One of our customers runs a large fleet of handling machines and repairs them himself. He needs a new drive for the swinging axis: a servo motor with a reduction gearbox, a holding brake and a forked crank on the output, as one unit. Figure on 2,000 a year. It's a premium part, because a stopped machine costs him more than the drive does. He wants to swap the motor alone without opening the gearbox.

It's 1.3 kW on his 200 V amplifiers, which are set for 59 motor turns to one of the crank and up to 3,000 rpm at the motor, so 305 degrees a second at the crank. He needs 390 N m lasting and 720 N m in peaks, with 150 kg on the crank pin, 206 mm off the axis. Free play at the pin should stay under 0.1 mm. With the power off it must hold the load, and afterwards still know its angle. Expect rated torque for four minutes in any ten, in air of 40 °C, and 6,000 hours at rated torque and 1,500 motor rpm before anyone opens the gearbox. Keep it under 45 kg and 520 mm long, with somewhere to hook a hoist. The motor should be IP67 with its plugs on, shaft opening aside; the gearbox only gets splashed.

It bolts to a 25 mm wall with a 135 H7 bore and eight M8 screws on a 152 circle. The link's eye is 30 wide with a 20 mm bore. His spare motors have a 130 square flange, a 110 pilot, four holes on 145 and a keyed 22 mm shaft 58 long, so stick to that. His cables end in MIL-5015 plugs: 18-10 power, 10SL-3 brake, 20-29 encoder. We're a turning, milling and grinding shop that also winds motors, and castings come from outside. Our grinders run plain wheels only, no formed ones.

---

**What the pin asks for**

150 kg at 206 mm is 150 x 9.81 x 0.206 = 303 N m, so the rated 390 N m leaves some 85 to accelerate with. At the 720 N m peak the pin pushes with 720 / 0.206 = 3.5 kN, and I size the load path for that. The motor gives 1,300 W at 1,500 rpm, or 8.3 N m. Times 59, at 80% efficiency, that is 390 N m.

Driving the crank directly would save the gearbox. But torque grows with the volume of the rotor, and 390 is 47 times 8.3, which 45 kg rules out. A two-stage planetary gear is the usual answer. With a ring of 115 pitch diameter and a last stage of 7.7, each of three planets passes 626 / (3 x 0.0575) = 3.6 kN through one or two teeth. The 0.1 mm allowed at the pin is also only 0.028 mm at that ring, to be shared by two meshes.

I choose a cycloidal stage: discs of 59 lobes rolling inside 60 pins. It makes 59:1 in one step, and I estimate that over twenty pins bear on each disc. The pins are 4 mm on a 115 circle, and the throw is 0.7.

Two discs would balance, but I use three, 120 degrees apart. With two of the same width, each roller cage would bear half as much again. Life falls with the power 10/3 of load, so the set would fall well short of 6,000 hours. With three, a cage sees up to 4.2 kN against a rating of 35, which is (35 / 4.2)^(10/3) = 1,170 million turns, or 13,000 hours at 1,500 rpm. For the set of three I estimate 7,000.

Nine output pins with loose rollers take the motion out of the discs. Nine and sixty both divide by three, so one disc shape serves all three places. A ring ties the pins' free ends, so that the discs share the load.

**Where the play hides**

The rollers run on a 42 mm radius. With 0.012 in a roller's bore and 0.002 in its hole, they give 0.014 / 42, or 1.1 arcmin. The lobes, pin seats and cages add to that. One arcmin is 0.06 mm at the crank pin and the limit is 1.7 arcmin, so I can't leave this to tolerances. Ring pins, rollers and cages are sorted in steps of 0.002 and picked for each set.

The discs are 100Cr6, milled, hardened, then ground. With plain wheels I can't grind a lobe in one plunge. Each flank is therefore a straight and two arcs, which a flat wheel can generate; the roots are relieved so that the wheel can run out, and the tips have a land. This is slow work, and whether our grinders manage 6,000 discs a year must be timed before release. The 60 pin seats in the ring housing are broached in one pull, because a drilled pattern would scatter by more than a pin yields under load. The ring's pilots are then ground true to the seats.

The crank's joint matters as much. A key with just 0.02 of play at 27.5 mm radius would show as 0.15 mm at the pin. So the crank is shrunk on, 55 H6/s5, and the key only sets its angle. At its loosest the fit is 0.034 tight. That presses with about 55 MPa under the 152 hub and 34 under the 80 boss, and holds some 1,250 N m at a friction of 0.12.

**Holding the crank**

The pin's load acts 82 mm in front of the wall's face, so the output shaft needs two bearings set wide. Two 30212 taper bearings with their cups back to back have load centres 49 apart. The front one bears 3.5 x 105 / 49 = 7.5 kN against a rating near 97. Two spacers and a picked shim set the preload, so neither the nut nor the hot crank pushing on it can change it.

The crank is C45, 64 wide, with a 31 gap that opens to 33 at the pin. At the fork's root the thinner prong, if it takes half the load, sees 1.75 kN x 118 mm over 10.5 x 38² / 6, or 82 MPa, against some 250 that C45 bears in alternating bending. The pin is clamped in the thicker prong through a slit and an M8 bolt.

The output housing, end shield and adapter are sand-cast iron, turned. Eight M6 bolts clamp them round the ring. At 720 N m each needs 9.2 kN of tension (8 x 9.2 x 0.15 x 65 mm). That is about all an M6 of class 8.8 gives, so these are of class 10.9, which hold 930 N m, and two dowels back them up.

**Motor, brake and encoder**

The stator is a star of twelve teeth inside a separate yoke. Each coil is wound in the open on its moulded former and slid over its tooth from outside; a one-piece core would mean winding inside the slots. At 10.7 A the 1.4 mm wire carries 7 A/mm². The 720 N m peak takes 720 / (59 x 0.8) = 15.3 N m, or 19 A at 0.8 N m an ampere. The rotor has eight magnets under a glass band and runs with 0.7 of air gap. An extruded, finned frame sits between two die-cast brackets.

The brake could sit on the output, but there it would need 303 N m. At the motor the same load is 5.1 N m, and even 720 N m is only 12.2. Eight springs press with 810 N on two linings of 36 mm mean radius: 810 x 0.4 x 0.036 x 2 = 23 N m. It holds; in normal running the servo does the stopping. In an emergency stop or power cut the brake must, with up to 23 x 59 = 1,360 N m at the crank, less the rotor's share and plus the gearbox's friction. Whether the gear bears that has to be worked out.

An optical encoder reads the motor shaft, and a magnet with two latches counts its turns on the amplifier's battery. All three receptacles face one way. No cable crosses a moving joint, and the power and brake leads have service loops under their connectors.

**Taking it apart in the field**

The motor slides into the hollow eccentric shaft on its key and is held by four M8 screws. The input seal stays in the adapter and a plug closes the far end of the bore, so the grease stays in when the motor comes off. The brake leaves with the motor, so the crank must be propped first. If that is forgotten the load drops, so the adapter's plate is yellow and says in black: LOAD WILL DROP. PROP CRANK BEFORE TAKING OFF MOTOR. A lock for the crank isn't in the model yet; I must ask what his machine offers to hold it. Two plugged ports let the grease be changed.

I build the reducer from the output end: shaft and taper bearings, ring, pins and rollers, then discs, cages and eccentric shaft, then end shield and adapter. The finished motor follows, and the hot crank goes on last. The crank's hub is wider than the wall's bore, so the crank must be off while the unit goes through. Threads for a puller are in its hub, but refitting means heating it to 150 °C. That is the worst job I leave to the customer's fitters. They can burn themselves on it, so the instructions, still to be written, must call for heatproof gloves.

**Against the brief**

- 390 and 720 N m, 150 kg: met for the crank, its fit, the bearings and the bolts by the sums above; discs and output pins to be tested, and so is the 80% efficiency, without which the motor falls short of 390. The grinding leaves small facets on the flanks, which must run in.
- Ratio 59 and 305 degrees a second: met, 3,000 / 59 = 50.8 rpm.
- Play under 0.1 mm: to be tested on every set. I expect about 0.06, since the scatter of real parts takes up some of the play, and 0.02 more between pin and link; a set of perfectly true parts could reach 0.12 and would get another grade of roller or cage.
- 6,000 hours: missed by my estimate. The 7,000 leaves out the two input bearings, at 4.2 x 11 x 1.73 / 54 = 1.5 kN and some 16,000 hours each. With them the set comes to some 5,200, so cages or bearings must grow before release, and then be tested.
- Holding the load: met, 23 N m against 5.1.
- Angle after power-off: provided for, to be tested. I must check the pin-outs of the encoder's array and latches against their data sheets before ordering boards. A motor swap loses the reference, and the crank has no mark yet to set it by. I must also ask for the amplifiers' encoder protocol.
- Four minutes in ten at 40 °C: to be tested. I estimate 125 °C in a class F winding, and grease that bears five minutes in ten. The winding has no thermal switch; the amplifier's trip and the encoder's thermistor guard it.
- Mass: met on an estimate of 38.5 kg. Length: met, 223 + 232 = 455 mm. Hoist: met, an M10 eye rated 230 kg in a straight pull, with the receptacles facing up.
- IP67 motor: O-rings or gaskets at the joints and thread locker in the open screw holes, to be tested, first at the encoder cover, whose joint is only about 2 mm wide beside its ears. The output has one lip seal, for splashes only.
- Wall, link, plugs, spare motors and swapping them with the gearbox closed: met, by a 135 h7 pilot and eight M8 on 152; a gap of 31 and a 20 pin; shells 18-10, 10SL-3 and 20-29; a 110 bore, four M8 on 145 and a keyed 22 bore.
- Cost: not costed. Disc grinding and the broach are the items to watch.

There is no end stop. If the crank hits something at speed I estimate up to 1,900 N m, which can slip the shrink fit onto its key and the ring onto its dowels. The machine needs its own stops, cushioned to keep the blow under 720 N m, since a rigid one would hit just as hard.

design.py (build123d, millimetres) builds the pieces and their assembly, and ends with product, the parts list, where each made piece names the folder of its shop programs. Its other words: bodies: what moves as one, the first standing still; joins: how the copies of a body hold; joints: a tree, each at 0 in the pose drawn; couples: gears, screws, belts and cables; cables: drawn only; order: each copy with the way it comes from, and how far; show: about six seconds of the product at work; stands: false if it is held, hung or bolted down; mounted: what a wall, door or bench holds; part_of: the larger machine; in_place: wound, tied or threaded where it sits; yearly: how many are made in a year; spec: the ratings, loads, sizes and flows of such a product; drives: what moves each axis; tools: tool points with their payload; tolerances: datums, sizes and fits that matter, by piece. Part 1 of 3:

FILE: design.py
"""Servo gear actuator: 1.3 kW braked servo motor, 59:1 cycloidal reducer and forked crank."""
import functools
import math

from build123d import *

# Pieces on the main axis have z along it, zero at the motor's flange face and the crank toward +z;
# their -x is the connector side and +y is up. Turned outlines are (diameter, z) or (diameter, z, chamfer).

# ---- General
AXIS_HEIGHT = 85
CRANK_ANGLE = 156
DRAFT = 1  # die castings, degrees; their fillets of R0.5 to R1 are left out
SKIN = 0.5  # machining stock on die castings
FIT = 0.04  # a pilot is this much under its bore
TIGHT = 0.02  # a bearing's seat is this much over its bore, or under its outer ring; the ring's pilots likewise
CLOSE = 0.01  # the play of ground parts
PRESS = 0.04  # the seats of the taper cups are this much under them
PIN_PRESS, K5, G5 = 0.03, 0.01, 0.015  # the same for hardened pins; a k5 seat over its bearing's bore, and a g5 seat under it
N6 = 0.024  # an N6 seat is this much under its outer ring
BREAK = 0.4  # on cut edges that a hand meets
CLEAR = {3: 3.4, 4: 4.5, 5: 5.5, 6: 6.6, 8: 9}  # ISO 273
PITCH = {3: 0.5, 4: 0.7, 5: 0.8, 6: 1, 8: 1.25, 10: 1.5}
GASKET, GASKET_GAP = 1, 0.8  # free and squeezed
SHIM = 0.5  # DIN 988 rings, picked at assembly; this much where all sizes are as drawn
FOIL = 0.3

# ---- Motor frame
SQUARE = 130
FLAT = 76  # width of each side between the corner notches
BARREL_D = 120  # at the roots of the fins
FRAME_FRONT, FRAME_REAR = -12, -134
FIN_PITCH, FIN_T, FINS = 6, 3, 13
FIN_SIDES = (0, 180)  # top and underside
SHALLOW = 1.5  # grooves over the screw bosses
TIE_AT, TIE_SCREW, TIE_DEPTH = (30, 57), 5, 15  # one of four, turned a quarter each
TIE_BOSS_W = 15
FRAME_BORE, FRAME_RAW_BORE = 113, 110
SPIGOT_L, SPIGOT_BORE = 7, 105
O_RING_D, O_RING_CORD, O_GROOVE_W, O_GROOVE_AT = 110, 2, 2.7, 3.3
LEAD_HOLE, LEAD_Z, EARTH_Z = 10, -116, -104  # under the power base
BARE_DEPTH, EARTH_SEAT_D, STUD_SEAT_D = 0.3, 26, 7.5  # spot faces, masked for painting, under the earth terminal and the power base's studs

# ---- Motor flange: 130 square, pilot 110 h7, four holes on 145
FLANGE_CORNER_D, FLANGE_PLATE = 165, 5
MOTOR_PCD, MOTOR_SCREW, CORNER_BOSS_D = 145, 8, 16
PILOT_D, PILOT_H = 110, 6
FLANGE_WEB, FLANGE_RECESS, FLANGE_BOSS_D, RIB_T, RIB_TOP = (-5.5, -1.5), (46, 103), 60, 3, -13
RIM, FLANGE_POCKET_Z = 3.5, -6.4
TIE_COUNTERBORE = (9.5, 6.8)
FRONT_BEARING, FRONT_BEARING_Z = (25, 52, 15), -20  # 6205
MOTOR_SEAL, MOTOR_SEAL_LIP_D = (25, 40, 7), 36
RETAINER_D, RETAINER_BORE, RETAINER_T, RETAINER_PCD = 74, 45, 5, 63
RETAINER_SCREW, RETAINER_BOSS_D, RETAINER_NIP = 4, 10, 0.3  # the bearing stands proud, so that the plate bears on it

# ---- Stator and rotor: 12 teeth, 8 poles; 0.9 N m an ampere cold and 0.8 warm, and 163 V between the leads at 3,000 rpm
# 10.7 A is 7 A/mm2 and loses 107 W in the warm copper. With iron, brake and reducer that makes 400 W at rated torque and speed, where the housings
# rise 60 K and the potted winding reaches 125 C in air of 40 C (class F). The reducer's grease bears that point for half of any ten minutes
TEETH, POLES = 12, 8
SHEET, SHEETS = 0.5, 144
STACK_REAR = -106
STACK_L = SHEET * SHEETS
STACK_FRONT = STACK_REAR + STACK_L
BOND = 0.06  # bond line, on the diameter
STATOR_BORE, TOOTH_W, SHOE_W, BRIDGE, SLOT_TOP, SLOT_FLOOR, TOOTH_END = 66, 9, 14.2, (2.5, 0.6), 35.5, 49, 50.5  # a bridge's width and thickness
FORMER_WALL, FORMER_CAP, FORMER_CHEEK, FORMER_PLAY, FORMER_END_PLAY, FORMER_DRAFT = 1.1, 2.5, 1.1, 0.05, 0.2, 0.55
FORMER_ROOT_R, FORMER_WINDOW_R = FORMER_WALL / 2, 0.3
GATE_ROOM = 0.7  # the gate's mark stands up to 0.5 proud of a cheek's end, and the resin is poured round it
COIL_GAP = 0.2  # to the middle of the slot
PHASE_STRIP, PHASE_STRIP_R = (13, 0.25, 88), 43.9  # aramid paper between neighbouring coils
POTTING_BORE, POTTING_FRONT, POTTING_REAR, POTTING_STEP = 68, 12, 13.5, (76, 82, 8)  # the step clears the bearing retainer
CORE_D, CORE_HOLE, CORE_HOLE_PCD, NIB, TAB = 58, 6, 44, (2, 1), (5, 2)
MAGNET_T, MAGNET_ARC, BAND_T = 3, 39, 0.3

# ---- Motor shaft: end 22 h6 x 58, keys DIN 6885, grooves DIN 471
SHAFT_END_D, SHAFT_END_Z, SHAFT_STEP_Z = 22, 58, 10
COLLAR_D, CORE_SEAT_D, CORE_SEAT_END, NECK_D = 33, 30, STACK_REAR - 2, 25
BRAKE_SEAT_D, TAIL_D, TAIL_Z, TAIL_SCREW, TAIL_DEPTH = 20, 10, -196, 4, 9
MOTOR_KEY, MOTOR_KEY_Z, BRAKE_KEY, KEY_DEPTH, KEY_TOP = (6, 6, 32), 38, (6, 6, 14), 3.5, 2.8
FRONT_GROOVE_D, BRAKE_GROOVE_D, CLIP_T, CLIP_GROOVE_W = 23.9, 19, 1.2, 1.3
REAR_BEARING, REAR_BEARING_Z = (17, 40, 12), -179.3  # 6203
FRONT_SEAT_D, REAR_SEAT_D = FRONT_BEARING[0] + K5, REAR_BEARING[0] + K5
WAVE = (39.6, 33.2, 0.5, 1.9)  # outside, inside, sheet, working height

# ---- Brake housing
HOUSING_PLATE_Z, HOUSING_BOSS_Z, HOUSING_FIN_Z, HOUSING_END_Z, HOUSING_REAR = -137.5, -161, -172, -176, -184
HOUSING_D, HOUSING_FIN_D, HOUSING_FIN_T = 110, 128, 2.8
PAD_W, PAD_X = 39, 64
HOUSING_FLOOR_Z, REAR_BOSS_D, REAR_BOSS_Z, REAR_HOLE_D, POST_D = -172, 52, -186, 32, 8

# ---- Holding brake: 19.6 N m, 24 V
# The springs press with 810 N, which holds 23 N m on linings of friction 0.4. At 120 C the coil pulls 1,500 N over the new gap,
# and still lifts them over 0.32 (0.29 at 21.6 V); armature, spacers, disc and linings are ground, and set the gap within 0.04
BRAKE_D, BRAKE_BORE, BRAKE_SEAT_Z, BRAKE_L = 98, 28, -167, 28
BRAKE_RELIEF = (42, 1.5)  # room for the rear bearing to float
COIL_GROOVE, AIR_GAP = (54, 76, 21), 0.15
ARMATURE_T, ARMATURE_BORE, ARMATURE_RECESS, PLATE_T = 7, 30, (44, 3), 4  # the armature covers both poles; the hub's end runs in its recess
FRICTION_D, FRICTION_T, LINING_BORE, LINING_H = 78, 6, 66, 1  # a steel disc, with a ring of lining on each side
BRAKE_PCD, BRAKE_SCREW, BRAKE_SCREW_DEPTH, BRAKE_SINK_D, SPACER_D, SPACER_PLAY = 86, 4, 11.5, 9, 7, 0.2
SPRINGS, SPRING_D, SPRING_WIRE, SPRING_COILS, SPRING_FREE, SPRING_POCKET = 8, 7, 1.3, 7, 19.7, (7.5, 15)
HUB_AF, HUB_R, HUB_L, HUB_Z, HUB_PLAY = 32, 5, 16, -133, 0.15
BRAKE_LEAD_HOLE = 6
ARMATURE_Z = BRAKE_SEAT_Z + BRAKE_L + AIR_GAP
FRICTION_Z = ARMATURE_Z + ARMATURE_T
PLATE_Z = FRICTION_Z + FRICTION_T
SPACER_L = AIR_GAP + ARMATURE_T + FRICTION_T
SPRING_L = SPRING_POCKET[1] + AIR_GAP

# ---- Encoder cover
COVER_FACE = HOUSING_REAR - GASKET_GAP
COVER_FLANGE_Z, COVER_END_Z, COVER_FIN_Z = -191, -218, -222
COVER_SQUARE, COVER_FLAT, COVER_D, COVER_WALL = 90, 54, 80, 3
COVER_FIN_D, COVER_FIN_T, COVER_RIB_PITCH, COVER_RIBS, COVER_RIB_H = 89, 2.4, 8.5, 5, 45
COVER_FIN_ANGLES = (*range(-54, 55, 9), 124, 133, 142, 218, 227, 236)
COVER_PCD, COVER_SCREW, EAR_D = 97, 3, 9
BOX_X, BOX_END_Z, BOX_ROOM_X, BOX_ROOM_W = 65, -223, 60, 34
BOX_RIB_X, BOX_RIB_GAP = 54, 24  # ribs behind the receptacle's screws keep their holes blind
SMALL_DEPTH, WALL_DEPTH = 8, 7  # M3 threads

# ---- Encoder: 17 bits a turn, and a count of turns on the amplifier's battery
# Parallel light passes the disc's three tracks, of 256, 255 and 240 periods, into a phased array 0.4 behind them; a shim in the hub sets that gap
ENCODER_D, ENCODER_PCD, ENCODER_BORE, ENCODER_WEB, BOARD_Z = 66, 59, 20, (-192, -195.5), -200.5
BOARD_D, BOARD_T, BOARD_HOLE, BOARD_SCREW_HOLE = 69, 1.6, 14, 3.2
CODE_DISC, TRACK_R, LED_ANGLE, SENSOR_H, READ_GAP = (18, 33, 1), 14.5, 90, 0.9, 0.4
CODE_DISC_Z = BOARD_Z + SENSOR_H + READ_GAP + CODE_DISC[2]
CODE_HUB_Z, CODE_HUB_D, CODE_HUB_FLANGE, CODE_SHIM = -188, 16, (23, 1.5), (4, 8)
TURN_MAGNET, TURN_MAGNET_Z, TURN_SENSOR_R = (8, 12, 3), -201.1, 10.5  # two latches on the board, a quarter turn apart, count its turns
LED_CAN, LED_RIM, LED_HOLE, LED_WIRE_HOLE, LED_WIRE_R, LED_WIRE_ANGLE = 4.7, 0.4, 4.8, 3, 23.5, 55  # TO-46
PLUG_AT, PLUG_PITCH, PLUG_H = (0, -22), 1.25, 4.3  # JST GH, six ways, keyed and latched

# ---- Receptacles, MIL-DTL-5015 box mount: flange, hole pitch, thread, height, rear barrel, pin, pin rings
POWER = dict(flange=35, holes=27, shell=28.6, high=22.5, barrel=25.4, pin=2.4, rings=[(4, 5.5)])
BRAKE = dict(flange=25.4, holes=18.3, shell=15.9, high=17, barrel=15.5, pin=1.6, rings=[(3, 2.8)])
SIGNAL = dict(flange=38, holes=29.4, shell=31.8, high=22.5, barrel=28.5, pin=1.6, rings=[(11, 9.5), (6, 4.5)])
SIGNAL_LETTERS = "ABCDEFGHJKLMNPRST"  # the contacts, from the outer ring inward
RECEPTACLE_T, RECEPTACLE_REAR, CUP_L = 3, 7, 4
POWER_Z, BRAKE_Z, SIGNAL_Z = -110, -154, -203
POWER_FOOT, POWER_FOOT_H, POWER_BOX, POWER_BASE_H, POWER_BORE = 43, 5, 38, 19.5, 27
STUD_D = 6.5  # four bare studs pass the gasket, limit its squeeze and earth the power base on the frame
BRAKE_BASE, BRAKE_BASE_H, BRAKE_BASE_BORE, BRAKE_BASE_SCREWS = (38, 33), 15, 16.5, (31.6, 25)
SIGNAL_BORE, BASE_R, BASE_ROOM = 29, 2, (32, 27, 13, 11)  # the brake base's cross-shaped room: length, width, arms, height

# ---- Adapter and end shield
ADAPTER_D, ADAPTER_L = 160, 33
ADAPTER_ROOM_D, ADAPTER_WEB_Z, SHIELD_Z, INPUT_LIP_D = 100, 13.5, 25, 44
MOTOR_SCREW_DEPTH, RING_COUNTERBORE = 16, (11, 6.5)
WEEP_D, WEEP_Z, UNDERSIDE = 4, 11, 270  # drains the room between the input seal and the motor's seal
EYE_Z, EYE_SEAT_X, EYE_SEAT_D, EYE_SCREW, EYE_DEPTH, EYE_TURN = 17, 79, 26, 10, 19, 8  # DIN 580
INPUT_SEAL, INPUT_BEARING, BEARING_RELIEF_D = (35, 52, 7), (35, 62, 14), 54  # 6007
INPUT_WAVE = (42, 35.5, 0.6, 2)  # on the eccentric shaft, between the end ring and the inner ring of the shield's bearing
SHIELD_BOSS_D, SHIELD_BOSS_Z, SHIELD_BOSS_GAP, SHIELD_FLOOR_Z = 74, 23, 0.3, 36.5  # the boss holds the bearing's shoulder, and stands free in the adapter
RING_D, RING_Z, RING_END_Z, RING_GAP = 145, 46, 76, 0.1
RING_SEAM_Z, RING_SEAM = 55.8, (1, 0.5, 0.2)  # a turned line between rating plate and collar: width, depth, broken edges
RING_PCD, RING_BOLTS, RING_BOLT, RING_BOLT_DEPTH, RING_PILOT_D = 130, 8, 6, 12, 140
# The pilots centre the ring without play and the bolts' friction holds 930 N m; two dowels in the ring take 1,600 more in an emergency stop
RING_DOWEL, RING_DOWEL_DEPTH, RING_DOWEL_PLAY = (6, 20), 12, 0.1
# Grease is filled and changed through two plugged holes that take an M6 nipple, one on each side of the discs, to three quarters of the room
GREASE_PLUG, GREASE_THREAD, GREASE_DEPTH = (6, 1, 6), 9, 17  # thread, pitch, length
FILL_ANGLE, FILL_Z, DRAIN_Z, DRAIN_SEAT_R, DRAIN_SEAT_D = 0, 37, 85, 70.5, 12

# ---- Cycloid stage: 59 lobes in 60 pins; the housings' joint faces take liquid gasket
# Lobes, races, roller holes and rollers are ground after hardening; the ring's pin seats are broached in one pull, and its pilots ground true to them
# Pins, rollers and cages are picked by grade for each set of discs, so that it turns freely with 1 arcmin of lost motion; the largest ring pin is drawn
# At 390 N m a cage bears up to 4.2 kN against a rating of 35 or 37, and the three last 7,000 hours at 1,500 rpm
LOBES, DISCS, THROW = 59, 3, 0.7
GRADE = 0.002  # the step from one grade to the next
PIN_PCD, PIN_D, PIN_L, PIN_PLAY, RING_BORE, LOBE_PLAY = 115, 4, 31.8, 2 * GRADE, 114.5, GRADE
FLANK_SHARES = (0.14, 0.3, 0.45)  # shares of a lobe from its valley: where the flank's straight and its two arcs end
ROOT_D, ROOT_UNDERCUT = 3.2, 0.1  # the wheel runs out into a relief, which no pin touches
STAGE_Z, DISC_PITCH, DISC_T, DISC_BORE = 43, 11, 10.8, 56
INDEX_D, INDEX_R = 3, 46  # each disc goes in with this hole opposite its eccentric's throw, three rollers on from the last
LEAD_IN, CAM_LEAD = 0.3, 0.8  # on pin seats, roller holes, races and eccentrics; its length on the last
CAM_D = (38, 42, 38)  # the middle cage passes over an outer eccentric
CAGE_W, CAGE_ROLLER_L, CAGE_PLAY = 10.6, 9, 2 * GRADE
DRIVE_PINS, DRIVE_PCD, DRIVE_PIN_D, DRIVE_PIN_L, DRIVE_PIN_Z, ROLLER_D, ROLLER_L = 9, 84, 12, 55, 37.5, 16, 32.8
ROLLER_PLAY = 0.02  # the bore is H5 on this size, so that it turns on the largest m6 pin; paired by grade, it runs with 0.01
DISC_HOLE = ROLLER_D + 2 * THROW + GRADE
SUPPORT_BORE, SUPPORT_T, SUPPORT_Z = 66, 5.5, 37.3  # a ring ties the output pins' free ends, so that the three discs share the load
END_RING_D, END_RING_T, END_RING_HUB, END_RING_L = 52, 1.5, 41, 2.5
ECCENTRIC_START = 14
CAP_D, CAP_L, CAP_PRESS = 30, 5, 0.09  # the plug keeps the grease out of the motor's bore
INPUT_WAVE_Z = STAGE_Z - END_RING_L - INPUT_WAVE[3]
INPUT_BEARING_Z = INPUT_WAVE_Z - INPUT_BEARING[2]
# The input bearings' load turns with the eccentrics, so it runs round the outer rings, which are both pressed into N6 seats
# It stands still on the inner rings: these slide on g5 seats, and no press works through the balls
INPUT_SEAT_D, INPUT_JOURNAL_D = INPUT_BEARING[1] - N6, INPUT_BEARING[0] - G5
CARRIER_SPREAD = 0.02  # the output pins widen the carrier as they are pressed in, so its seat is cut this much smaller
PILOT_SEAT_D = INPUT_SEAT_D - CARRIER_SPREAD
PILOT_BEARING_Z = RING_END_Z + END_RING_L
ECCENTRIC_END = PILOT_BEARING_Z + INPUT_BEARING[2]

# ---- Output housing: machine face with a 135 h7 pilot and 8 x M8 on 152
COLLAR_Z, TAPER_Z, NECK_Z, MOUNT_Z, MOUNT_FACE_Z, MOUNT_PILOT_Z, NOSE_Z = 58, 74, 95, 112, 124, 131, 166
HOUSING_COLLAR_D, TAPER_END_D, HOUSING_NECK_D, MOUNT_D, MOUNT_PILOT_D, NOSE_D = 160, 138, 135, 170, 135, 133
MOUNT_PCD, MOUNT_HOLES, MOUNT_SCREW = 152, 8, 8
REAR_SINK_D, REAR_SINK_LEAN = 11.5, 15  # the countersink that breaks these threads' rear mouths leans outward, to pass the collar
TAPER_BEARING, CONE_W = (60, 110, 23.75), 22  # 30212
INNER_CONE_Z, OUTER_CONE_Z, ROOM_D, LAND_D = 99, 151, 115, 99
OUTPUT_SEAL = (100, 120, 12)
CUP_SEAT_D = TAPER_BEARING[1] - PRESS
INNER_CUP_Z, OUTER_CUP_Z = INNER_CONE_Z + TAPER_BEARING[2], OUTER_CONE_Z - TAPER_BEARING[2]

# ---- Output shaft, nut and end plate
CARRIER_D, CARRIER_Z, CARRIER_END_Z, SHOULDER_D, PILOT_RELIEF_L = 104, 76.2, 97, 69, 1
CONE_SHIM = (60, 75)
NUT_PITCH, NUT_HUB_D, NUT_HOLE, NUT_HOLE_PCD = 2, 72, (6, 6), 82
THREAD_RELIEF, THREAD_END_Z = (57, 148, 153), 163.5
NUT_RING_CORD, NUT_RING_BORE = 3.5, 60.6  # an O-ring between nut and shaft closes the way along the thread
# The crank is shrunk on at 150 C, H6/s5: at its least the fit holds 1,250 N m by friction, and the key only sets the crank's angle
OUTPUT_D, OUTPUT_END_Z, SHRINK_FIT = 55, 221, 0.06
OUTPUT_KEY, OUTPUT_KEY_Z, OUTPUT_KEY_DEPTH, OUTPUT_KEY_TOP = (16, 10, 50), 194.5, 6, 4.3  # DIN 6885
END_PLATE_D, END_PLATE_T, END_PCD, END_SCREW, END_SCREW_DEPTH = 72, 10, 38, 8, 16
END_SINK_D = 17.9  # ISO 10642 M8

# ---- Crank
CRANK_Z, CRANK_W, CRANK_HUB_D = 168, 64, 152
ARM_L, ARM_H, ARM_BLEND_R, CRANK_CORNER_R = 232, 38, 16, 1
LUG_L, LUG_H, LUG_BLEND_R = 83, 94, 11
CLAMP_PRONG, FORK_GAP, FORK_ROOT, FORK_STEP_X, FORK_RELIEF = 22.5, 31, 88, 174, 1
CRANK_R, CRANK_PIN_D, CRANK_PIN_PROUD, SLIT_W = 206, 20, 2, 1.6
PINCH_X, PINCH_SCREW = 222, 8
CRANK_SEAT_Z, CRANK_POCKET, PULLER_PCD, PULLER_SCREW, PULLER_DEPTH = 222, (80, 128, 36), 104, 8, 16  # blind threads for a puller's bridge

# ---- Rating plates, their print left out: length round or along, width, z of the middle, angle of the middle
ADAPTER_PLATE, RING_PLATE, MOTOR_PLATE = (39, 27, 17.5, 102), (74, 8, 50.5, 98), (36, 27, -48)

BELOW = (Align.CENTER, Align.CENTER, Align.MAX)
ABOVE = (Align.CENTER, Align.CENTER, Align.MIN)


def polar(radius, angle):
    return radius * math.cos(math.radians(angle)), radius * math.sin(math.radians(angle))


def pattern(diameter, count, start=0):
    return [polar(diameter / 2, start + 360 * k / count) for k in range(count)]


def rotated(point, angle):
    return polar(math.hypot(*point), math.degrees(math.atan2(point[1], point[0])) + angle)


def corners(across, up):
    return [(i * across / 2, j * up / 2) for i, j in ((1, 1), (-1, 1), (-1, -1), (1, -1))]


TIE_HOLES = [rotated(TIE_AT, 90 * k) for k in range(4)]
MOTOR_HOLES = pattern(MOTOR_PCD, 4, 45)
RETAINER_HOLES = pattern(RETAINER_PCD, 4, 45)
BRAKE_HOLES = pattern(BRAKE_PCD, 4, 15)
SPRING_HOLES = pattern(BRAKE_PCD, SPRINGS // 2, 45) + pattern(BRAKE_PCD, SPRINGS // 2, 75)
COVER_HOLES = pattern(COVER_PCD, 4, 45)
ENCODER_HOLES = pattern(ENCODER_PCD, 3)
RING_HOLES = pattern(RING_PCD, RING_BOLTS, 180 / RING_BOLTS)
RING_DOWELS = pattern(RING_PCD, 2, 180 / (LOBES + 1))  # each between two pin seats
MOUNT_THREADS = pattern(MOUNT_PCD, MOUNT_HOLES, 180 / MOUNT_HOLES)
PIN_PLACES = pattern(PIN_PCD, LOBES + 1)
DRIVE_PLACES = pattern(DRIVE_PCD, DRIVE_PINS)
END_HOLES = pattern(END_PCD, 3, 60)
PULLER_HOLES = pattern(PULLER_PCD, 4, 45)
NUT_HOLES = pattern(NUT_HOLE_PCD, 4)


def chamfered(outline):
    """A turned outline with its chamfers worked in."""
    points = []
    for k, (d, z, *size) in enumerate(outline):
        if not size:
            points.append((d, z))
            continue
        for other in (outline[k - 1], outline[(k + 1) % len(outline)]):
            share = size[0] / math.hypot((other[0] - d) / 2, other[1] - z)
            points.append((d + (other[0] - d) * share, z + (other[1] - z) * share))
    return points


def half_section(outline):
    with BuildSketch(Plane.XZ) as section:
        with BuildLine():
            Polyline(*[(d / 2, z) for d, z in chamfered(outline)], close=True)
        make_face()
    return section.sketch


def ring_outline(bore, outside, start, end, edge=0.3):
    return [(bore, start, edge), (outside, start, edge), (outside, end, edge), (bore, end, edge)]


def blind_hole(d, depth):
    """A drilled hole with its point, from z = 0 downward."""
    with BuildPart() as hole:
        revolve(half_section([(0, 0), (d, 0), (d, -depth), (0, -depth - 0.18 * d)]), Axis.Z)
    return hole.part


def drill_depth(screw, depth):
    return depth + 3 * PITCH[screw]


def tapped_hole(screw, depth):
    """A blind metric thread over its tap drill, from z = 0 downward."""
    core, deep = screw - PITCH[screw], drill_depth(screw, depth)
    with BuildPart() as hole:
        revolve(half_section([(0, 0), (screw, 0), (screw, -depth), (core, -depth), (core, -deep), (0, -deep - 0.18 * core)]), Axis.Z)
    return hole.part


def broken_mouth(d):
    """The countersink that breaks a hole's edge, from z = 0 downward."""
    with BuildPart() as mouth:
        Cone(d / 2 - BREAK, d / 2 + BREAK, 2 * BREAK, align=BELOW)
    return mouth.part


def grease_port():
    """The thread for a plug, and the drilled way on from it, from z = 0 downward."""
    d, core = GREASE_PLUG[0], GREASE_PLUG[0] - GREASE_PLUG[1]
    with BuildPart() as port:
        Cylinder(d / 2, GREASE_THREAD, align=BELOW)
        add(blind_hole(core, GREASE_DEPTH))
    return port.part


def core_pin(d, depth):
    """A cored hole, from z = 0 downward, with its draft."""
    with BuildPart() as pin:
        Cone(d / 2 - depth * math.tan(math.radians(DRAFT)), d / 2, depth, align=BELOW)
    return pin.part


def facing(z, points, way=1):
    """Places on the face at z, which looks toward way along the axis."""
    return [Pos(x, y, z) * Rot(0 if way > 0 else 180, 0, 0) for x, y in points]


def side(x, z):
    """A plane on the connector side: its x runs along the main axis, its z points outward."""
    return Plane(origin=(-x, 0, z), x_dir=(0, 0, 1), z_dir=(-1, 0, 0))


def on_side(x, z, points):
    return [side(x, z).location * Pos(*p) for p in points]


def radial(radius, angle, z):
    """A place round the main axis whose z points outward."""
    return Rot(0, 0, angle - 180) * side(radius, z).location


def key_plane(radius, z):
    """The floor of a keyway on the +x side of a shaft."""
    return Plane(origin=(radius, 0, z), x_dir=(0, 0, 1), z_dir=(1, 0, 0))


# ================================================================ Motor housing
def motor_outline(z):
    with BuildSketch(Plane.XY.offset(z)) as outline:
        Circle(BARREL_D / 2)
        Rectangle(SQUARE, FLAT)
        Rectangle(FLAT, SQUARE)
    return outline.sketch


def fin_groove(k):
    """The groove after fin k of the top side, from the mouth round its root."""
    left = (k - (FINS - 1) / 2) * FIN_PITCH + FIN_T / 2
    right = left + FIN_PITCH - FIN_T
    over_boss = right > FLAT / 2 - TIE_BOSS_W
    root = [SQUARE / 2 - SHALLOW if over_boss else math.sqrt((BARREL_D / 2) ** 2 - x * x) for x in (left, right)]
    return [(left, SQUARE / 2), (left, root[0]), (right, root[1]), (right, SQUARE / 2)]


FRAME_INSIDE = [(FRAME_BORE, FRAME_FRONT, 0.8), (FRAME_BORE, STACK_REAR), (FRAME_RAW_BORE, STACK_REAR),
                (FRAME_RAW_BORE, FRAME_REAR + SPIGOT_L + 1), (FRAME_BORE, FRAME_REAR + SPIGOT_L + 1), (FRAME_BORE, FRAME_REAR, 0.8)]
POWER_HOLES = corners(POWER["holes"], POWER["holes"])


def make_motor_frame():
    with BuildPart() as frame:
        extrude(motor_outline(FRAME_REAR), FRAME_FRONT - FRAME_REAR)
        with BuildSketch(Plane.XY.offset(FRAME_REAR)):
            for turn in FIN_SIDES:
                for k in range(FINS - 1):
                    Polygon(*[rotated(p, turn) for p in fin_groove(k)], align=None)
        extrude(amount=FRAME_FRONT - FRAME_REAR, mode=Mode.SUBTRACT)
        revolve(half_section([(0, FRAME_FRONT + 1), (BARREL_D, FRAME_FRONT + 1), (BARREL_D, FRAME_FRONT), *FRAME_INSIDE,
                              (BARREL_D, FRAME_REAR), (BARREL_D, FRAME_REAR - 1), (0, FRAME_REAR - 1)]), Axis.Z, mode=Mode.SUBTRACT)
        with Locations(*facing(FRAME_FRONT, TIE_HOLES), *facing(FRAME_REAR, TIE_HOLES, -1)):
            add(tapped_hole(TIE_SCREW, TIE_DEPTH), mode=Mode.SUBTRACT)
        with Locations(*on_side(SQUARE / 2, POWER_Z, POWER_HOLES)):
            add(tapped_hole(3, WALL_DEPTH), mode=Mode.SUBTRACT)
        for z, d in ((LEAD_Z, LEAD_HOLE), (EARTH_Z, 4)):
            with Locations(side(SQUARE / 2, z)):
                Cylinder(d / 2, SQUARE / 4, align=BELOW, mode=Mode.SUBTRACT)
        for points, d in (([(0, 0)], EARTH_SEAT_D), (POWER_HOLES, STUD_SEAT_D)):
            with Locations(*on_side(SQUARE / 2, POWER_Z, points)):
                Cylinder(d / 2, BARE_DEPTH, align=BELOW, mode=Mode.SUBTRACT)
    return frame.part


def spigot_outline(face, way):
    """A bracket's spigot with its O-ring groove, from the joint face to the tip."""
    d, near, far = FRAME_BORE - FIT, face + way * (O_GROOVE_AT - O_GROOVE_W / 2), face + way * (O_GROOVE_AT + O_GROOVE_W / 2)
    return [(d, face), (d, near), (O_RING_D, near), (O_RING_D, far), (d, far), (d, face + way * SPIGOT_L, 0.6)]


@functools.cache
def motor_flange_casting():
    rear, tip, boss_end = FRAME_FRONT - SKIN, FRAME_FRONT - SPIGOT_L - SKIN, FRONT_BEARING_Z + RETAINER_NIP - SKIN
    seat = FRONT_BEARING_Z + FRONT_BEARING[2] - SKIN
    with BuildPart() as casting:
        with BuildSketch(Plane.XY.offset(-FLANGE_PLATE)):
            Rectangle(SQUARE, SQUARE)
            Circle(FLANGE_CORNER_D / 2, mode=Mode.INTERSECT)
        extrude(amount=FLANGE_PLATE + SKIN, taper=DRAFT)
        extrude(motor_outline(-FLANGE_PLATE), rear + FLANGE_PLATE, taper=DRAFT)
        with BuildSketch(Plane.XY.offset(-FLANGE_PLATE)):
            with PolarLocations((MOTOR_PCD - CORNER_BOSS_D) / 2, 4, 45):
                SlotCenterToCenter(CORNER_BOSS_D, CORNER_BOSS_D)
            Circle(SQUARE / 2 - 1)
        extrude(amount=rear + FLANGE_PLATE, taper=DRAFT)
        revolve(half_section([(0, PILOT_H + SKIN), (PILOT_D + 2 * SKIN, PILOT_H + SKIN), (PILOT_D + 3 * SKIN, 0), (FRAME_BORE + 3 * SKIN, FRAME_FRONT),
                              (FRAME_BORE + 2 * SKIN, tip), (0, tip)]), Axis.Z)
        # From behind: the room for the coil heads, round the bearing boss and its ribs
        back, front = FLANGE_WEB
        with BuildSketch(Plane.XY.offset(tip)):
            Circle(SPIGOT_BORE / 2)
        extrude(amount=back - tip, taper=2 * DRAFT, mode=Mode.SUBTRACT)
        with BuildSketch(Plane.XY.offset(back)):
            Circle(FLANGE_BOSS_D / 2)
            with Locations(*RETAINER_HOLES):
                Circle(RETAINER_BOSS_D / 2)
        extrude(amount=boss_end - back, taper=1.5 * DRAFT)
        with BuildSketch(Plane.XY.offset(back)):
            Rectangle(SPIGOT_BORE + RIB_T, RIB_T)
            Rectangle(RIB_T, SPIGOT_BORE + RIB_T)
        extrude(amount=RIB_TOP - back, taper=2 * DRAFT)
        revolve(half_section([(0, boss_end), (FRONT_BEARING[1] - 2 * SKIN, boss_end), (FRONT_BEARING[1] - 4 * SKIN, seat), (MOTOR_SEAL_LIP_D - 2 * SKIN, seat),
                              (MOTOR_SEAL_LIP_D - 4 * SKIN, PILOT_H - 3), (0, PILOT_H - 3)]), Axis.Z, mode=Mode.SUBTRACT)
        with Locations(*facing(boss_end, RETAINER_HOLES, -1)):
            add(core_pin(CLEAR[RETAINER_SCREW] - SKIN, back - boss_end + 2), mode=Mode.SUBTRACT)
        # From the front: the recess in the pilot, and the pockets round it
        inner, outer = FLANGE_RECESS
        revolve(half_section([(inner - 1, PILOT_H + SKIN), (outer, PILOT_H + SKIN), (outer - 1, front), (inner, front)]), Axis.Z, mode=Mode.SUBTRACT)
        with BuildSketch(Plane.XY.offset(SKIN)):
            RectangleRounded(SQUARE - 2 * RIM, FLAT - 2 * RIM, RIM)
            RectangleRounded(FLAT - 2 * RIM, SQUARE - 2 * RIM, RIM)
            with PolarLocations(BARREL_D / 2 - RIM, 4, 45):
                SlotCenterToCenter(2 * RIM, CORNER_BOSS_D - 2 * RIM)
            Circle(PILOT_D / 2 + 2 * SKIN, mode=Mode.SUBTRACT)
        extrude(amount=FLANGE_POCKET_Z - SKIN, taper=2 * DRAFT, mode=Mode.SUBTRACT)
        with Locations(*facing(SKIN, MOTOR_HOLES)):
            add(core_pin(CLEAR[MOTOR_SCREW] - 2 * SKIN, SKIN - rear - 1.5), mode=Mode.SUBTRACT)
    return casting.part


SEAL_FLOOR_Z, FRONT_SHOULDER_Z = PILOT_H - MOTOR_SEAL[2] - 0.3, FRONT_BEARING_Z + FRONT_BEARING[2]
FLANGE_TURNED = [(MOTOR_SEAL[1], PILOT_H, 0.6), (PILOT_D - FIT, PILOT_H, 0.6), (PILOT_D - FIT, 0), (FLANGE_CORNER_D + 2, 0), (FLANGE_CORNER_D + 2, FRAME_FRONT),
                 *spigot_outline(FRAME_FRONT, -1), (RETAINER_D + 6, FRAME_FRONT - SPIGOT_L), (RETAINER_D + 6, FRONT_BEARING_Z + RETAINER_NIP),
                 (FRONT_BEARING[1], FRONT_BEARING_Z + RETAINER_NIP, 0.5), (FRONT_BEARING[1], FRONT_SHOULDER_Z), (RETAINER_BORE, FRONT_SHOULDER_Z), (RETAINER_BORE, FRONT_SHOULDER_Z + 1.5),
                 (MOTOR_SEAL_LIP_D, FRONT_SHOULDER_Z + 1.5), (MOTOR_SEAL_LIP_D, SEAL_FLOOR_Z), (MOTOR_SEAL[1], SEAL_FLOOR_Z)]


def make_motor_flange():
    with BuildPart() as flange:
        add(motor_flange_casting())
        revolve(half_section(FLANGE_TURNED), Axis.Z, mode=Mode.INTERSECT)
        with Locations(*facing(0, MOTOR_HOLES)):
            Hole(CLEAR[MOTOR_SCREW] / 2)
        with Locations(*facing(0, TIE_HOLES)):
            CounterBoreHole(CLEAR[TIE_SCREW] / 2, TIE_COUNTERBORE[0] / 2, TIE_COUNTERBORE[1])
        with Locations(*facing(FLANGE_WEB[1], RETAINER_HOLES)):
            Hole(CLEAR[RETAINER_SCREW] / 2)
    return flange.part


def make_bearing_retainer():
    with BuildPart() as retainer:
        with BuildSketch():
            Circle(RETAINER_D / 2)
            Circle(RETAINER_BORE / 2, mode=Mode.SUBTRACT)
            with Locations(*RETAINER_HOLES):
                Circle(RETAINER_SCREW / 2, mode=Mode.SUBTRACT)
        extrude(amount=RETAINER_T)
    return retainer.part


def cover_outline(z, box_x):
    """The joint face between brake housing and encoder cover."""
    with BuildSketch(Plane.XY.offset(z)) as outline:
        Rectangle(COVER_SQUARE, COVER_FLAT)
        Rectangle(COVER_FLAT, COVER_SQUARE)
        Circle(COVER_SQUARE / 2 - 1)
        with PolarLocations((COVER_PCD - EAR_D) / 2, 4, 45):
            SlotCenterToCenter(EAR_D, EAR_D)
        Rectangle(box_x, PAD_W, align=(Align.MAX, Align.CENTER))
    return outline.sketch


def housing_fins():
    """Upright fins above and below; their tips lie on a circle, and the screw bosses take the last three places."""
    with BuildSketch(Plane.XY.offset(HOUSING_PLATE_Z)) as fins:
        for turn in FIN_SIDES:
            for k in range(FINS - 3):
                x = (k - (FINS - 1) / 2) * FIN_PITCH
                tip, root = math.sqrt((HOUSING_FIN_D / 2) ** 2 - x * x), math.sqrt((HOUSING_D / 2 - 3) ** 2 - x * x)
                with Locations(rotated((x, (tip + root) / 2), turn)):
                    Rectangle(HOUSING_FIN_T, tip - root, rotation=turn)
                if x < -3 * FIN_PITCH:  # a flat floor where the groove would run out in a wedge
                    floor = math.sqrt((HOUSING_D / 2) ** 2 - (x + FIN_PITCH * 0.7) ** 2)
                    with Locations(rotated((x + FIN_PITCH / 2, (floor + root) / 2), turn)):
                        Rectangle(FIN_PITCH, floor - root, rotation=turn)
    return fins.sketch


@functools.cache
def brake_housing_casting():
    tip, seat, rear = FRAME_REAR + SPIGOT_L + SKIN, BRAKE_SEAT_Z + SKIN, HOUSING_REAR - SKIN
    plate = Plane.XY.offset(HOUSING_PLATE_Z)
    with BuildPart() as casting:
        extrude(motor_outline(HOUSING_PLATE_Z), FRAME_REAR + SKIN - HOUSING_PLATE_Z, taper=DRAFT)
        revolve(half_section([(0, tip), (FRAME_BORE + 2 * SKIN, tip), (FRAME_BORE + 3 * SKIN, FRAME_REAR), (HOUSING_D, HOUSING_PLATE_Z),
                              (HOUSING_D - 1.5, HOUSING_END_Z), (0, HOUSING_END_Z)]), Axis.Z)
        extrude(housing_fins(), HOUSING_FIN_Z - HOUSING_PLATE_Z, taper=0.75 * DRAFT)
        with BuildSketch(plate):
            for k in range(4):
                with Locations(rotated(((FLAT - TIE_BOSS_W) / 2 - 0.1, (SQUARE + FLAT) / 4 - 1.1), 90 * k)):
                    RectangleRounded(TIE_BOSS_W, (SQUARE - FLAT) / 2 + 2, BASE_R, rotation=90 * k)
        extrude(amount=HOUSING_BOSS_Z - HOUSING_PLATE_Z, taper=DRAFT)
        with BuildSketch(plate):
            Rectangle(SQUARE / 2, PAD_W + 1.2, align=(Align.MAX, Align.CENTER))
        extrude(amount=rear - HOUSING_PLATE_Z, taper=0.7 * DRAFT)
        extrude(cover_outline(HOUSING_END_Z, PAD_X - 1), rear - HOUSING_END_Z, taper=DRAFT)
        # The brake's room, with the bearing boss and four posts
        with BuildSketch(Plane.XY.offset(tip)):
            Circle(SPIGOT_BORE / 2)
        extrude(amount=HOUSING_FLOOR_Z - tip, taper=1.5 * DRAFT, mode=Mode.SUBTRACT)
        with BuildSketch(Plane.XY.offset(HOUSING_FLOOR_Z)):
            Circle(REAR_BOSS_D / 2 - 2)
            with Locations(*BRAKE_HOLES):
                Circle(POST_D / 2 + SKIN)
        extrude(amount=seat - HOUSING_FLOOR_Z, taper=2 * DRAFT)
        # The encoder's room, with its pilot and posts, and the hollow of the connector pad
        with BuildSketch(Plane.XY.offset(rear)):
            Rectangle(COVER_SQUARE - 2 * RIM, COVER_FLAT - 2 * RIM)
            Rectangle(COVER_FLAT - 2 * RIM, COVER_SQUARE - 2 * RIM)
            Circle(COVER_SQUARE / 2 - RIM + SKIN)
            Rectangle(BOX_ROOM_X + 0.5, BOX_ROOM_W - 1, align=(Align.MAX, Align.CENTER))
            with Locations(*BRAKE_HOLES):
                Circle(POST_D / 2 - SKIN, mode=Mode.SUBTRACT)
        extrude(amount=HOUSING_END_Z - rear, taper=2 * DRAFT, mode=Mode.SUBTRACT)
        with BuildSketch(Plane.XY.offset(HOUSING_END_Z)):
            Rectangle(BOX_ROOM_X, BOX_ROOM_W - 2, align=(Align.MAX, Align.CENTER))
            Circle(HOUSING_D / 2 - 1.5, mode=Mode.SUBTRACT)
        extrude(amount=HOUSING_PLATE_Z + 0.5 - HOUSING_END_Z, taper=0.7 * DRAFT, mode=Mode.SUBTRACT)
        with BuildSketch(Plane.XY.offset(HOUSING_END_Z)):
            with PolarLocations(ENCODER_PCD / 2 - 1, len(ENCODER_HOLES)):
                SlotCenterToCenter(2, POST_D - 2 * SKIN)
        extrude(amount=rear - HOUSING_END_Z, taper=2 * DRAFT)
        floor, end = REAR_BEARING_Z - WAVE[3] + SKIN, REAR_BOSS_Z - SKIN
        revolve(half_section([(0, HOUSING_END_Z), (REAR_BOSS_D + 3 * SKIN, HOUSING_END_Z), (REAR_BOSS_D + SKIN, end), (REAR_BOSS_D - 6, end), (REAR_BOSS_D - 7, floor - RIM), (0, floor - RIM)]), Axis.Z)
        revolve(half_section([(0, seat), (REAR_BEARING[1] - 2 * SKIN, seat), (REAR_BEARING[1] - 4 * SKIN, floor), (0, floor)]), Axis.Z, mode=Mode.SUBTRACT)
        # Cored screw holes, and a hollow under each screw boss
        for places, d, depth in ((facing(seat, BRAKE_HOLES), 3.1, BRAKE_SCREW_DEPTH + 2), (facing(rear, COVER_HOLES + ENCODER_HOLES, -1), 2.4, SMALL_DEPTH + 1.5),
                                 (facing(HOUSING_BOSS_Z, TIE_HOLES, -1), CLEAR[TIE_SCREW] - 0.6, HOUSING_PLATE_Z + 1 - HOUSING_BOSS_Z)):
            with Locations(*places):
                add(core_pin(d, depth), mode=Mode.SUBTRACT)
        with BuildSketch(Plane.XY.offset(HOUSING_BOSS_Z)):
            for k in range(4):
                with Locations(rotated((TIE_AT[0] + 1.5, TIE_AT[1] - 11), 90 * k)):
                    Rectangle(TIE_BOSS_W - 7, 12, rotation=90 * k)
            Circle(HOUSING_D / 2 - 0.2, mode=Mode.SUBTRACT)
        extrude(amount=HOUSING_PLATE_Z - HOUSING_BOSS_Z, taper=DRAFT, mode=Mode.SUBTRACT)
    return casting.part


HOUSING_TURNED = [(FLANGE_CORNER_D, HOUSING_REAR), (FLANGE_CORNER_D, FRAME_REAR), *spigot_outline(FRAME_REAR, 1), (BRAKE_D + 2, FRAME_REAR + SPIGOT_L), (BRAKE_D + 2, BRAKE_SEAT_Z),
                  (REAR_BEARING[1], BRAKE_SEAT_Z, 0.5), (REAR_BEARING[1], REAR_BEARING_Z - WAVE[3]), (REAR_HOLE_D, REAR_BEARING_Z - WAVE[3]), (REAR_HOLE_D, REAR_BOSS_Z),
                  (REAR_BOSS_D - FIT, REAR_BOSS_Z, 0.4), (REAR_BOSS_D - FIT, HOUSING_REAR)]
BRAKE_BASE_HOLES = corners(*BRAKE_BASE_SCREWS)


def make_brake_housing():
    with BuildPart() as housing:
        add(brake_housing_casting())
        revolve(half_section(HOUSING_TURNED), Axis.Z, mode=Mode.INTERSECT)
        with Locations(side(PAD_X, (FRAME_REAR + HOUSING_REAR) / 2)):
            Box(FRAME_REAR - HOUSING_REAR + 2, PAD_W + 2, 5, align=ABOVE, mode=Mode.SUBTRACT)
        with Locations(*facing(FRAME_REAR, TIE_HOLES)):
            Hole(CLEAR[TIE_SCREW] / 2)
        with Locations(*facing(BRAKE_SEAT_Z, BRAKE_HOLES)):
            add(tapped_hole(BRAKE_SCREW, BRAKE_SCREW_DEPTH), mode=Mode.SUBTRACT)
        with Locations(*facing(HOUSING_REAR, COVER_HOLES + ENCODER_HOLES, -1)):
            add(tapped_hole(3, SMALL_DEPTH), mode=Mode.SUBTRACT)
        with Locations(*on_side(PAD_X, BRAKE_Z, BRAKE_BASE_HOLES)):
            Cylinder(1.5, WALL_DEPTH, align=BELOW, mode=Mode.SUBTRACT)
        with Locations(side(PAD_X, BRAKE_Z)):
            Cylinder(BRAKE_LEAD_HOLE / 2, PAD_X / 3, align=BELOW, mode=Mode.SUBTRACT)
    return housing.part

@functools.cache
def encoder_cover_casting():
    face, flange = COVER_FACE + SKIN, Plane.XY.offset(COVER_FLANGE_Z)
    with BuildPart() as casting:
        extrude(cover_outline(face, BOX_X - 1), COVER_FLANGE_Z - face, taper=DRAFT)
        with BuildSketch(flange):
            Circle(COVER_D / 2)
        extrude(amount=COVER_END_Z - COVER_FLANGE_Z, taper=DRAFT)
        with BuildSketch(Plane.XY.offset(face)):
            with Locations((-BOX_X - 2 * SKIN, 0)):
                Rectangle(BOX_X - COVER_D / 2 + 11, PAD_W + 0.6, align=(Align.MIN, Align.CENTER))
        extrude(amount=BOX_END_Z - face, taper=0.7 * DRAFT)
        with BuildSketch(flange):  # five ribs over the top, the end and the underside
            with GridLocations(COVER_RIB_PITCH, 0, COVER_RIBS, 1):
                Rectangle(COVER_FIN_T, 2 * COVER_RIB_H - 0.4)
        extrude(amount=COVER_FIN_Z - COVER_FLANGE_Z, taper=0.75 * DRAFT)
        with BuildSketch(Plane.XY.offset(face)):  # radial fins between them
            for angle in COVER_FIN_ANGLES:
                with Locations(polar((COVER_FIN_D + COVER_D) / 4 - 1, angle)):
                    Rectangle((COVER_FIN_D - COVER_D) / 2 + 2, COVER_FIN_T, rotation=angle)
        extrude(amount=COVER_END_Z - 1 - face, taper=0.75 * DRAFT)
        with BuildSketch(Plane.XY.offset(face)):
            Circle(COVER_D / 2 - COVER_WALL)
        extrude(amount=COVER_END_Z + COVER_WALL - face, taper=1.5 * DRAFT, mode=Mode.SUBTRACT)
        with BuildSketch(Plane.XY.offset(face)):
            for x, width in ((BOX_RIB_X, BOX_ROOM_W), (BOX_ROOM_X, BOX_RIB_GAP)):
                with Locations((-x, 0)):
                    Rectangle(x - COVER_D / 2 + 8, width, align=(Align.MIN, Align.CENTER))
        extrude(amount=BOX_END_Z + COVER_WALL - face, taper=0.8 * DRAFT, mode=Mode.SUBTRACT)
    return casting.part


SIGNAL_HOLES = corners(SIGNAL["holes"], SIGNAL["holes"])


def make_encoder_cover():
    with BuildPart() as cover:
        add(encoder_cover_casting())
        split(bisect_by=Plane.XY.offset(COVER_FACE), keep=Keep.BOTTOM)
        split(bisect_by=side(BOX_X, 0), keep=Keep.BOTTOM)
        with Locations(*facing(COVER_FACE, COVER_HOLES)):
            Hole(CLEAR[COVER_SCREW] / 2)
        with Locations(side(BOX_X, SIGNAL_Z)):
            Cylinder(SIGNAL_BORE / 2, WALL_DEPTH, align=BELOW, mode=Mode.SUBTRACT)
        with Locations(*on_side(BOX_X, SIGNAL_Z, SIGNAL_HOLES)):
            add(tapped_hole(3, WALL_DEPTH), mode=Mode.SUBTRACT)
    return cover.part


def make_cover_gasket():
    with BuildPart() as gasket:
        extrude(cover_outline(0, PAD_X), GASKET)
        with BuildSketch():
            Circle(COVER_D / 2 - COVER_WALL)
            Rectangle(BOX_ROOM_X, BOX_ROOM_W - 1, align=(Align.MAX, Align.CENTER))
        extrude(amount=GASKET, mode=Mode.SUBTRACT)
        with Locations(*COVER_HOLES):
            Hole(CLEAR[COVER_SCREW] / 2)
    return gasket.part


STUD_H = GASKET_GAP + BARE_DEPTH


def make_power_base():
    with BuildPart() as casting:
        with BuildSketch():
            RectangleRounded(POWER_FOOT, POWER_FOOT, BASE_R)
        extrude(amount=POWER_FOOT_H, taper=2 * DRAFT)
        with BuildSketch(Plane.XY.offset(POWER_FOOT_H)):
            RectangleRounded(POWER_BOX, POWER_BOX, BASE_R)
        extrude(amount=POWER_BASE_H - POWER_FOOT_H, taper=1.5 * DRAFT)
        fillet(casting.faces().filter_by(Plane.XY).sort_by(Axis.Z)[1].inner_wires()[0].edges(), 0.8)
        Cone(POWER_BORE / 2 + 0.8, POWER_BORE / 2, POWER_BASE_H, align=ABOVE, mode=Mode.SUBTRACT)
        with BuildSketch():
            with Locations(*POWER_HOLES):
                Circle(STUD_D / 2)
        extrude(amount=-STUD_H, taper=3 * DRAFT)
        with Locations(*facing(-STUD_H, POWER_HOLES, -1)):
            add(core_pin(CLEAR[3] + 0.8, POWER_BASE_H + STUD_H), mode=Mode.SUBTRACT)
    return casting.part


BRAKE_RECEPTACLE_HOLES = corners(BRAKE["holes"], BRAKE["holes"])


@functools.cache
def brake_base_casting():
    with BuildPart() as casting:
        with BuildSketch():
            RectangleRounded(*BRAKE_BASE, BASE_R)
        extrude(amount=BRAKE_BASE_H, taper=1.5 * DRAFT)
        with BuildSketch():
            RectangleRounded(BASE_ROOM[0], BASE_ROOM[2], BASE_R)
            RectangleRounded(BASE_ROOM[2], BASE_ROOM[1], BASE_R)
        extrude(amount=BASE_ROOM[3], taper=2 * DRAFT, mode=Mode.SUBTRACT)
        Cone(BRAKE_BASE_BORE / 2 + 0.8, BRAKE_BASE_BORE / 2, BRAKE_BASE_H, align=ABOVE, mode=Mode.SUBTRACT)
        with Locations(*facing(0, BRAKE_BASE_HOLES, -1)):
            add(core_pin(CLEAR[3] + 0.5, BRAKE_BASE_H), mode=Mode.SUBTRACT)
        with Locations(*facing(BRAKE_BASE_H, BRAKE_RECEPTACLE_HOLES)):
            add(core_pin(2.4, SMALL_DEPTH + 1), mode=Mode.SUBTRACT)
    return casting.part


def make_brake_base():
    with BuildPart() as base:
        add(brake_base_casting())
        with Locations(*facing(BRAKE_BASE_H, BRAKE_RECEPTACLE_HOLES)):
            add(tapped_hole(3, SMALL_DEPTH), mode=Mode.SUBTRACT)
    return base.part


def flat_gasket(size, bore, holes, hole=CLEAR[3]):
    with BuildPart() as gasket:
        with BuildSketch():
            RectangleRounded(*size, BASE_R)
            Circle(bore / 2, mode=Mode.SUBTRACT)
            with Locations(*holes):
                Circle(hole / 2, mode=Mode.SUBTRACT)
        extrude(amount=GASKET)
    return gasket.part


def make_power_base_gasket():
    return flat_gasket((POWER_FOOT, POWER_FOOT), POWER_BORE, POWER_HOLES, STUD_D + 0.5)


def make_brake_base_gasket():
    return flat_gasket(BRAKE_BASE, BRAKE_BASE_BORE, BRAKE_BASE_HOLES)


# ================================================================ Stator and rotor
# The core is a star of teeth in a yoke ring: each coil is wound in the open on its former, and slid over its tooth from outside
TOOTH_ANGLES = [k * 360 / TEETH for k in range(TEETH)]
SLOT_ANGLES = [angle + 180 / TEETH for angle in TOOTH_ANGLES]


def round_the_teeth(half):
    """An outline from the corners on the +y side of the tooth along +x, given from its middle outward."""
    tooth = [*((x, -y) for x, y in reversed(half)), *half]
    return [rotated(p, angle) for angle in TOOTH_ANGLES for p in tooth]


STAR = round_the_teeth([(TOOTH_END, TOOTH_W / 2), (SLOT_TOP, TOOTH_W / 2), (SLOT_TOP, SHOE_W / 2), rotated((STATOR_BORE / 2 + BRIDGE[1], -BRIDGE[0] / 2), SLOT_ANGLES[0])])
NOTCH_END, NOTCH_W = TOOTH_END + BOND / 2, TOOTH_W + BOND
YOKE_NOTCH = [(SLOT_FLOOR, -NOTCH_W / 2), (NOTCH_END, -NOTCH_W / 2), (NOTCH_END, NOTCH_W / 2), (SLOT_FLOOR, NOTCH_W / 2), (SLOT_FLOOR, SLOT_FLOOR * math.tan(math.pi / TEETH))]
YOKE_BORE = [rotated(p, angle) for angle in TOOTH_ANGLES for p in YOKE_NOTCH]


def make_stator_lamination():
    with BuildPart() as lamination:
        with BuildSketch():
            Polygon(*STAR, align=None)
            Circle(STATOR_BORE / 2, mode=Mode.SUBTRACT)
        extrude(amount=SHEET)
    return lamination.part


def make_yoke_lamination():
    with BuildPart() as lamination:
        with BuildSketch():
            Circle((FRAME_BORE - BOND) / 2)
            Polygon(*YOKE_BORE, align=None, mode=Mode.SUBTRACT)
        extrude(amount=SHEET)
    return lamination.part


FORMER_IN, FORMER_OUT = SLOT_TOP + FORMER_PLAY, SLOT_FLOOR - FORMER_PLAY
COIL_IN, COIL_OUT = FORMER_IN + FORMER_CHEEK, FORMER_OUT - FORMER_CHEEK
FORMER_W, FORMER_L = TOOTH_W + 2 * (FORMER_PLAY + FORMER_WALL), STACK_L + 2 * FORMER_CAP


def coil_size(x):
    """Width and length that one tooth's coil may take at x."""
    width = 2 * (x * math.tan(math.pi / TEETH) - COIL_GAP)
    return width, FORMER_L + width - FORMER_W


CHEEKS = [(x + FORMER_CHEEK / 2, coil_size(x)[0], coil_size(x)[1] + 1) for x in (FORMER_IN, COIL_OUT)]  # middle, width, length


def former_window(start=FORMER_IN):
    """The room for the tooth, which widens toward the bore."""
    with BuildPart() as window:
        with BuildSketch(Plane.YZ.offset(FORMER_OUT)):
            RectangleRounded(TOOTH_W + 2 * FORMER_PLAY, STACK_L + 2 * FORMER_END_PLAY, FORMER_WINDOW_R)
        extrude(amount=start - FORMER_OUT, taper=-FORMER_DRAFT)
    return window.part


def make_coil_former():
    # It wraps the tooth, and its cheeks line the yoke and the shoe along the whole slot
    with BuildPart() as former:
        with BuildSketch(Plane.YZ.offset(CHEEKS[0][0])):
            RectangleRounded(FORMER_W, FORMER_L, FORMER_CAP)
        extrude(amount=CHEEKS[1][0] - CHEEKS[0][0])
        for x, width, length in CHEEKS:
            with BuildSketch(Plane.XZ):
                with Locations((x, 0)):
                    Rectangle(FORMER_CHEEK, length)
            extrude(amount=width / 2, both=True, taper=FORMER_DRAFT)
        barrel = former.edges().filter_by(lambda e: abs(e.center().Y) < FORMER_W / 2 + 0.1 and abs(e.center().Z) < FORMER_L / 2 + 0.1)
        roots = barrel.filter_by(lambda e: min(abs(e.center().X - x) for x in (COIL_IN, COIL_OUT)) < 0.1)
        fillet(roots, FORMER_ROOT_R)
        add(former_window(), mode=Mode.SUBTRACT)
    return former.part


def coil_outside():
    with BuildPart() as outside:
        for x in (COIL_IN, COIL_OUT):
            with BuildSketch(Plane.YZ.offset(x)):
                RectangleRounded(*coil_size(x), FORMER_CAP + (coil_size(x)[0] - FORMER_W) / 2)
        loft()
    return outside.part


def make_tooth_coil():
    with BuildPart() as coil:
        add(coil_outside())
        with BuildSketch(Plane.YZ.offset(COIL_IN)):
            RectangleRounded(FORMER_W, FORMER_L, FORMER_CAP)
        extrude(amount=COIL_OUT - COIL_IN, mode=Mode.SUBTRACT)
        fillet([edge for face in coil.faces().filter_by(Plane.YZ) for edge in face.inner_wires()[0].edges()], FORMER_ROOT_R)
    return coil.part


def make_phase_strip():
    with BuildPart() as strip:
        with Locations((PHASE_STRIP_R, 0)):
            Box(*PHASE_STRIP)
    return strip.part


def potting(outline):
    """The resin round the coils' heads, from the stack's end at z = 0. It is drawn through the slots under vacuum, where it is left out."""
    with BuildPart() as wound:
        add(coil_outside())
        for x, width, length in CHEEKS:
            with Locations((x, 0)):
                Box(FORMER_CHEEK, width, length + 2 * GATE_ROOM)
        add(make_phase_strip().rotate(Axis.Z, SLOT_ANGLES[0]))
    with BuildPart() as resin:
        revolve(half_section(outline), Axis.Z)
        with Locations((0, 0, -STACK_L / 2)):
            with PolarLocations(0, TEETH):
                add(wound.part, mode=Mode.SUBTRACT)
    return resin.part


def make_front_potting():
    inner, outer, low = POTTING_STEP
    return potting([(POTTING_BORE, 0), (FRAME_BORE, 0), (FRAME_BORE, POTTING_FRONT), (outer, POTTING_FRONT), (inner, low), (POTTING_BORE, low)])


def make_rear_potting():
    return potting([(POTTING_BORE, 0), (FRAME_RAW_BORE, 0), (FRAME_RAW_BORE, POTTING_REAR), (POTTING_BORE, POTTING_REAR)])


def rotor_outline():
    with BuildSketch() as outline:
        Circle(CORE_D / 2)
        with PolarLocations(CORE_D / 2, POLES, 180 / POLES):  # nibs that space the magnets
            Rectangle(2 * NIB[1], NIB[0])
    return outline.sketch


def rotor_bore():
    with BuildSketch() as bore:
        Circle(CORE_SEAT_D / 2)
        with Locations((CORE_SEAT_D / 2, 0)):
            Rectangle(2 * TAB[1], TAB[0] - 0.1, mode=Mode.SUBTRACT)
    return bore.sketch


CORE_HOLES = pattern(CORE_HOLE_PCD, POLES // 2, 45)


def make_rotor_lamination():
    with BuildPart() as lamination:
        extrude(rotor_outline(), SHEET)
        extrude(rotor_bore(), SHEET, mode=Mode.SUBTRACT)
        with Locations(*CORE_HOLES):
            Hole(CORE_HOLE / 2)
    return lamination.part


def make_magnet():
    with BuildPart() as magnet:
        section = half_section([(CORE_D + BOND, 0), (CORE_D + 2 * MAGNET_T, 0), (CORE_D + 2 * MAGNET_T, STACK_L), (CORE_D + BOND, STACK_L)])
        revolve(section.rotate(Axis.Z, -MAGNET_ARC / 2), Axis.Z, MAGNET_ARC)
    return magnet.part


def tube(bore, outside, length):
    with BuildPart() as ring:
        Cylinder(outside / 2, length, align=ABOVE)
        Hole(bore / 2)
    return ring.part


def make_magnet_band():
    return tube(CORE_D + 2 * MAGNET_T + BOND, CORE_D + 2 * (MAGNET_T + BAND_T), STACK_L)


def clip_groove(d, root, start, end, *edge):
    return [(d, start, *edge), (root, start), (root, end), (d, end, *edge)]


REAR_SHOULDER_Z = REAR_BEARING_Z + REAR_BEARING[2]
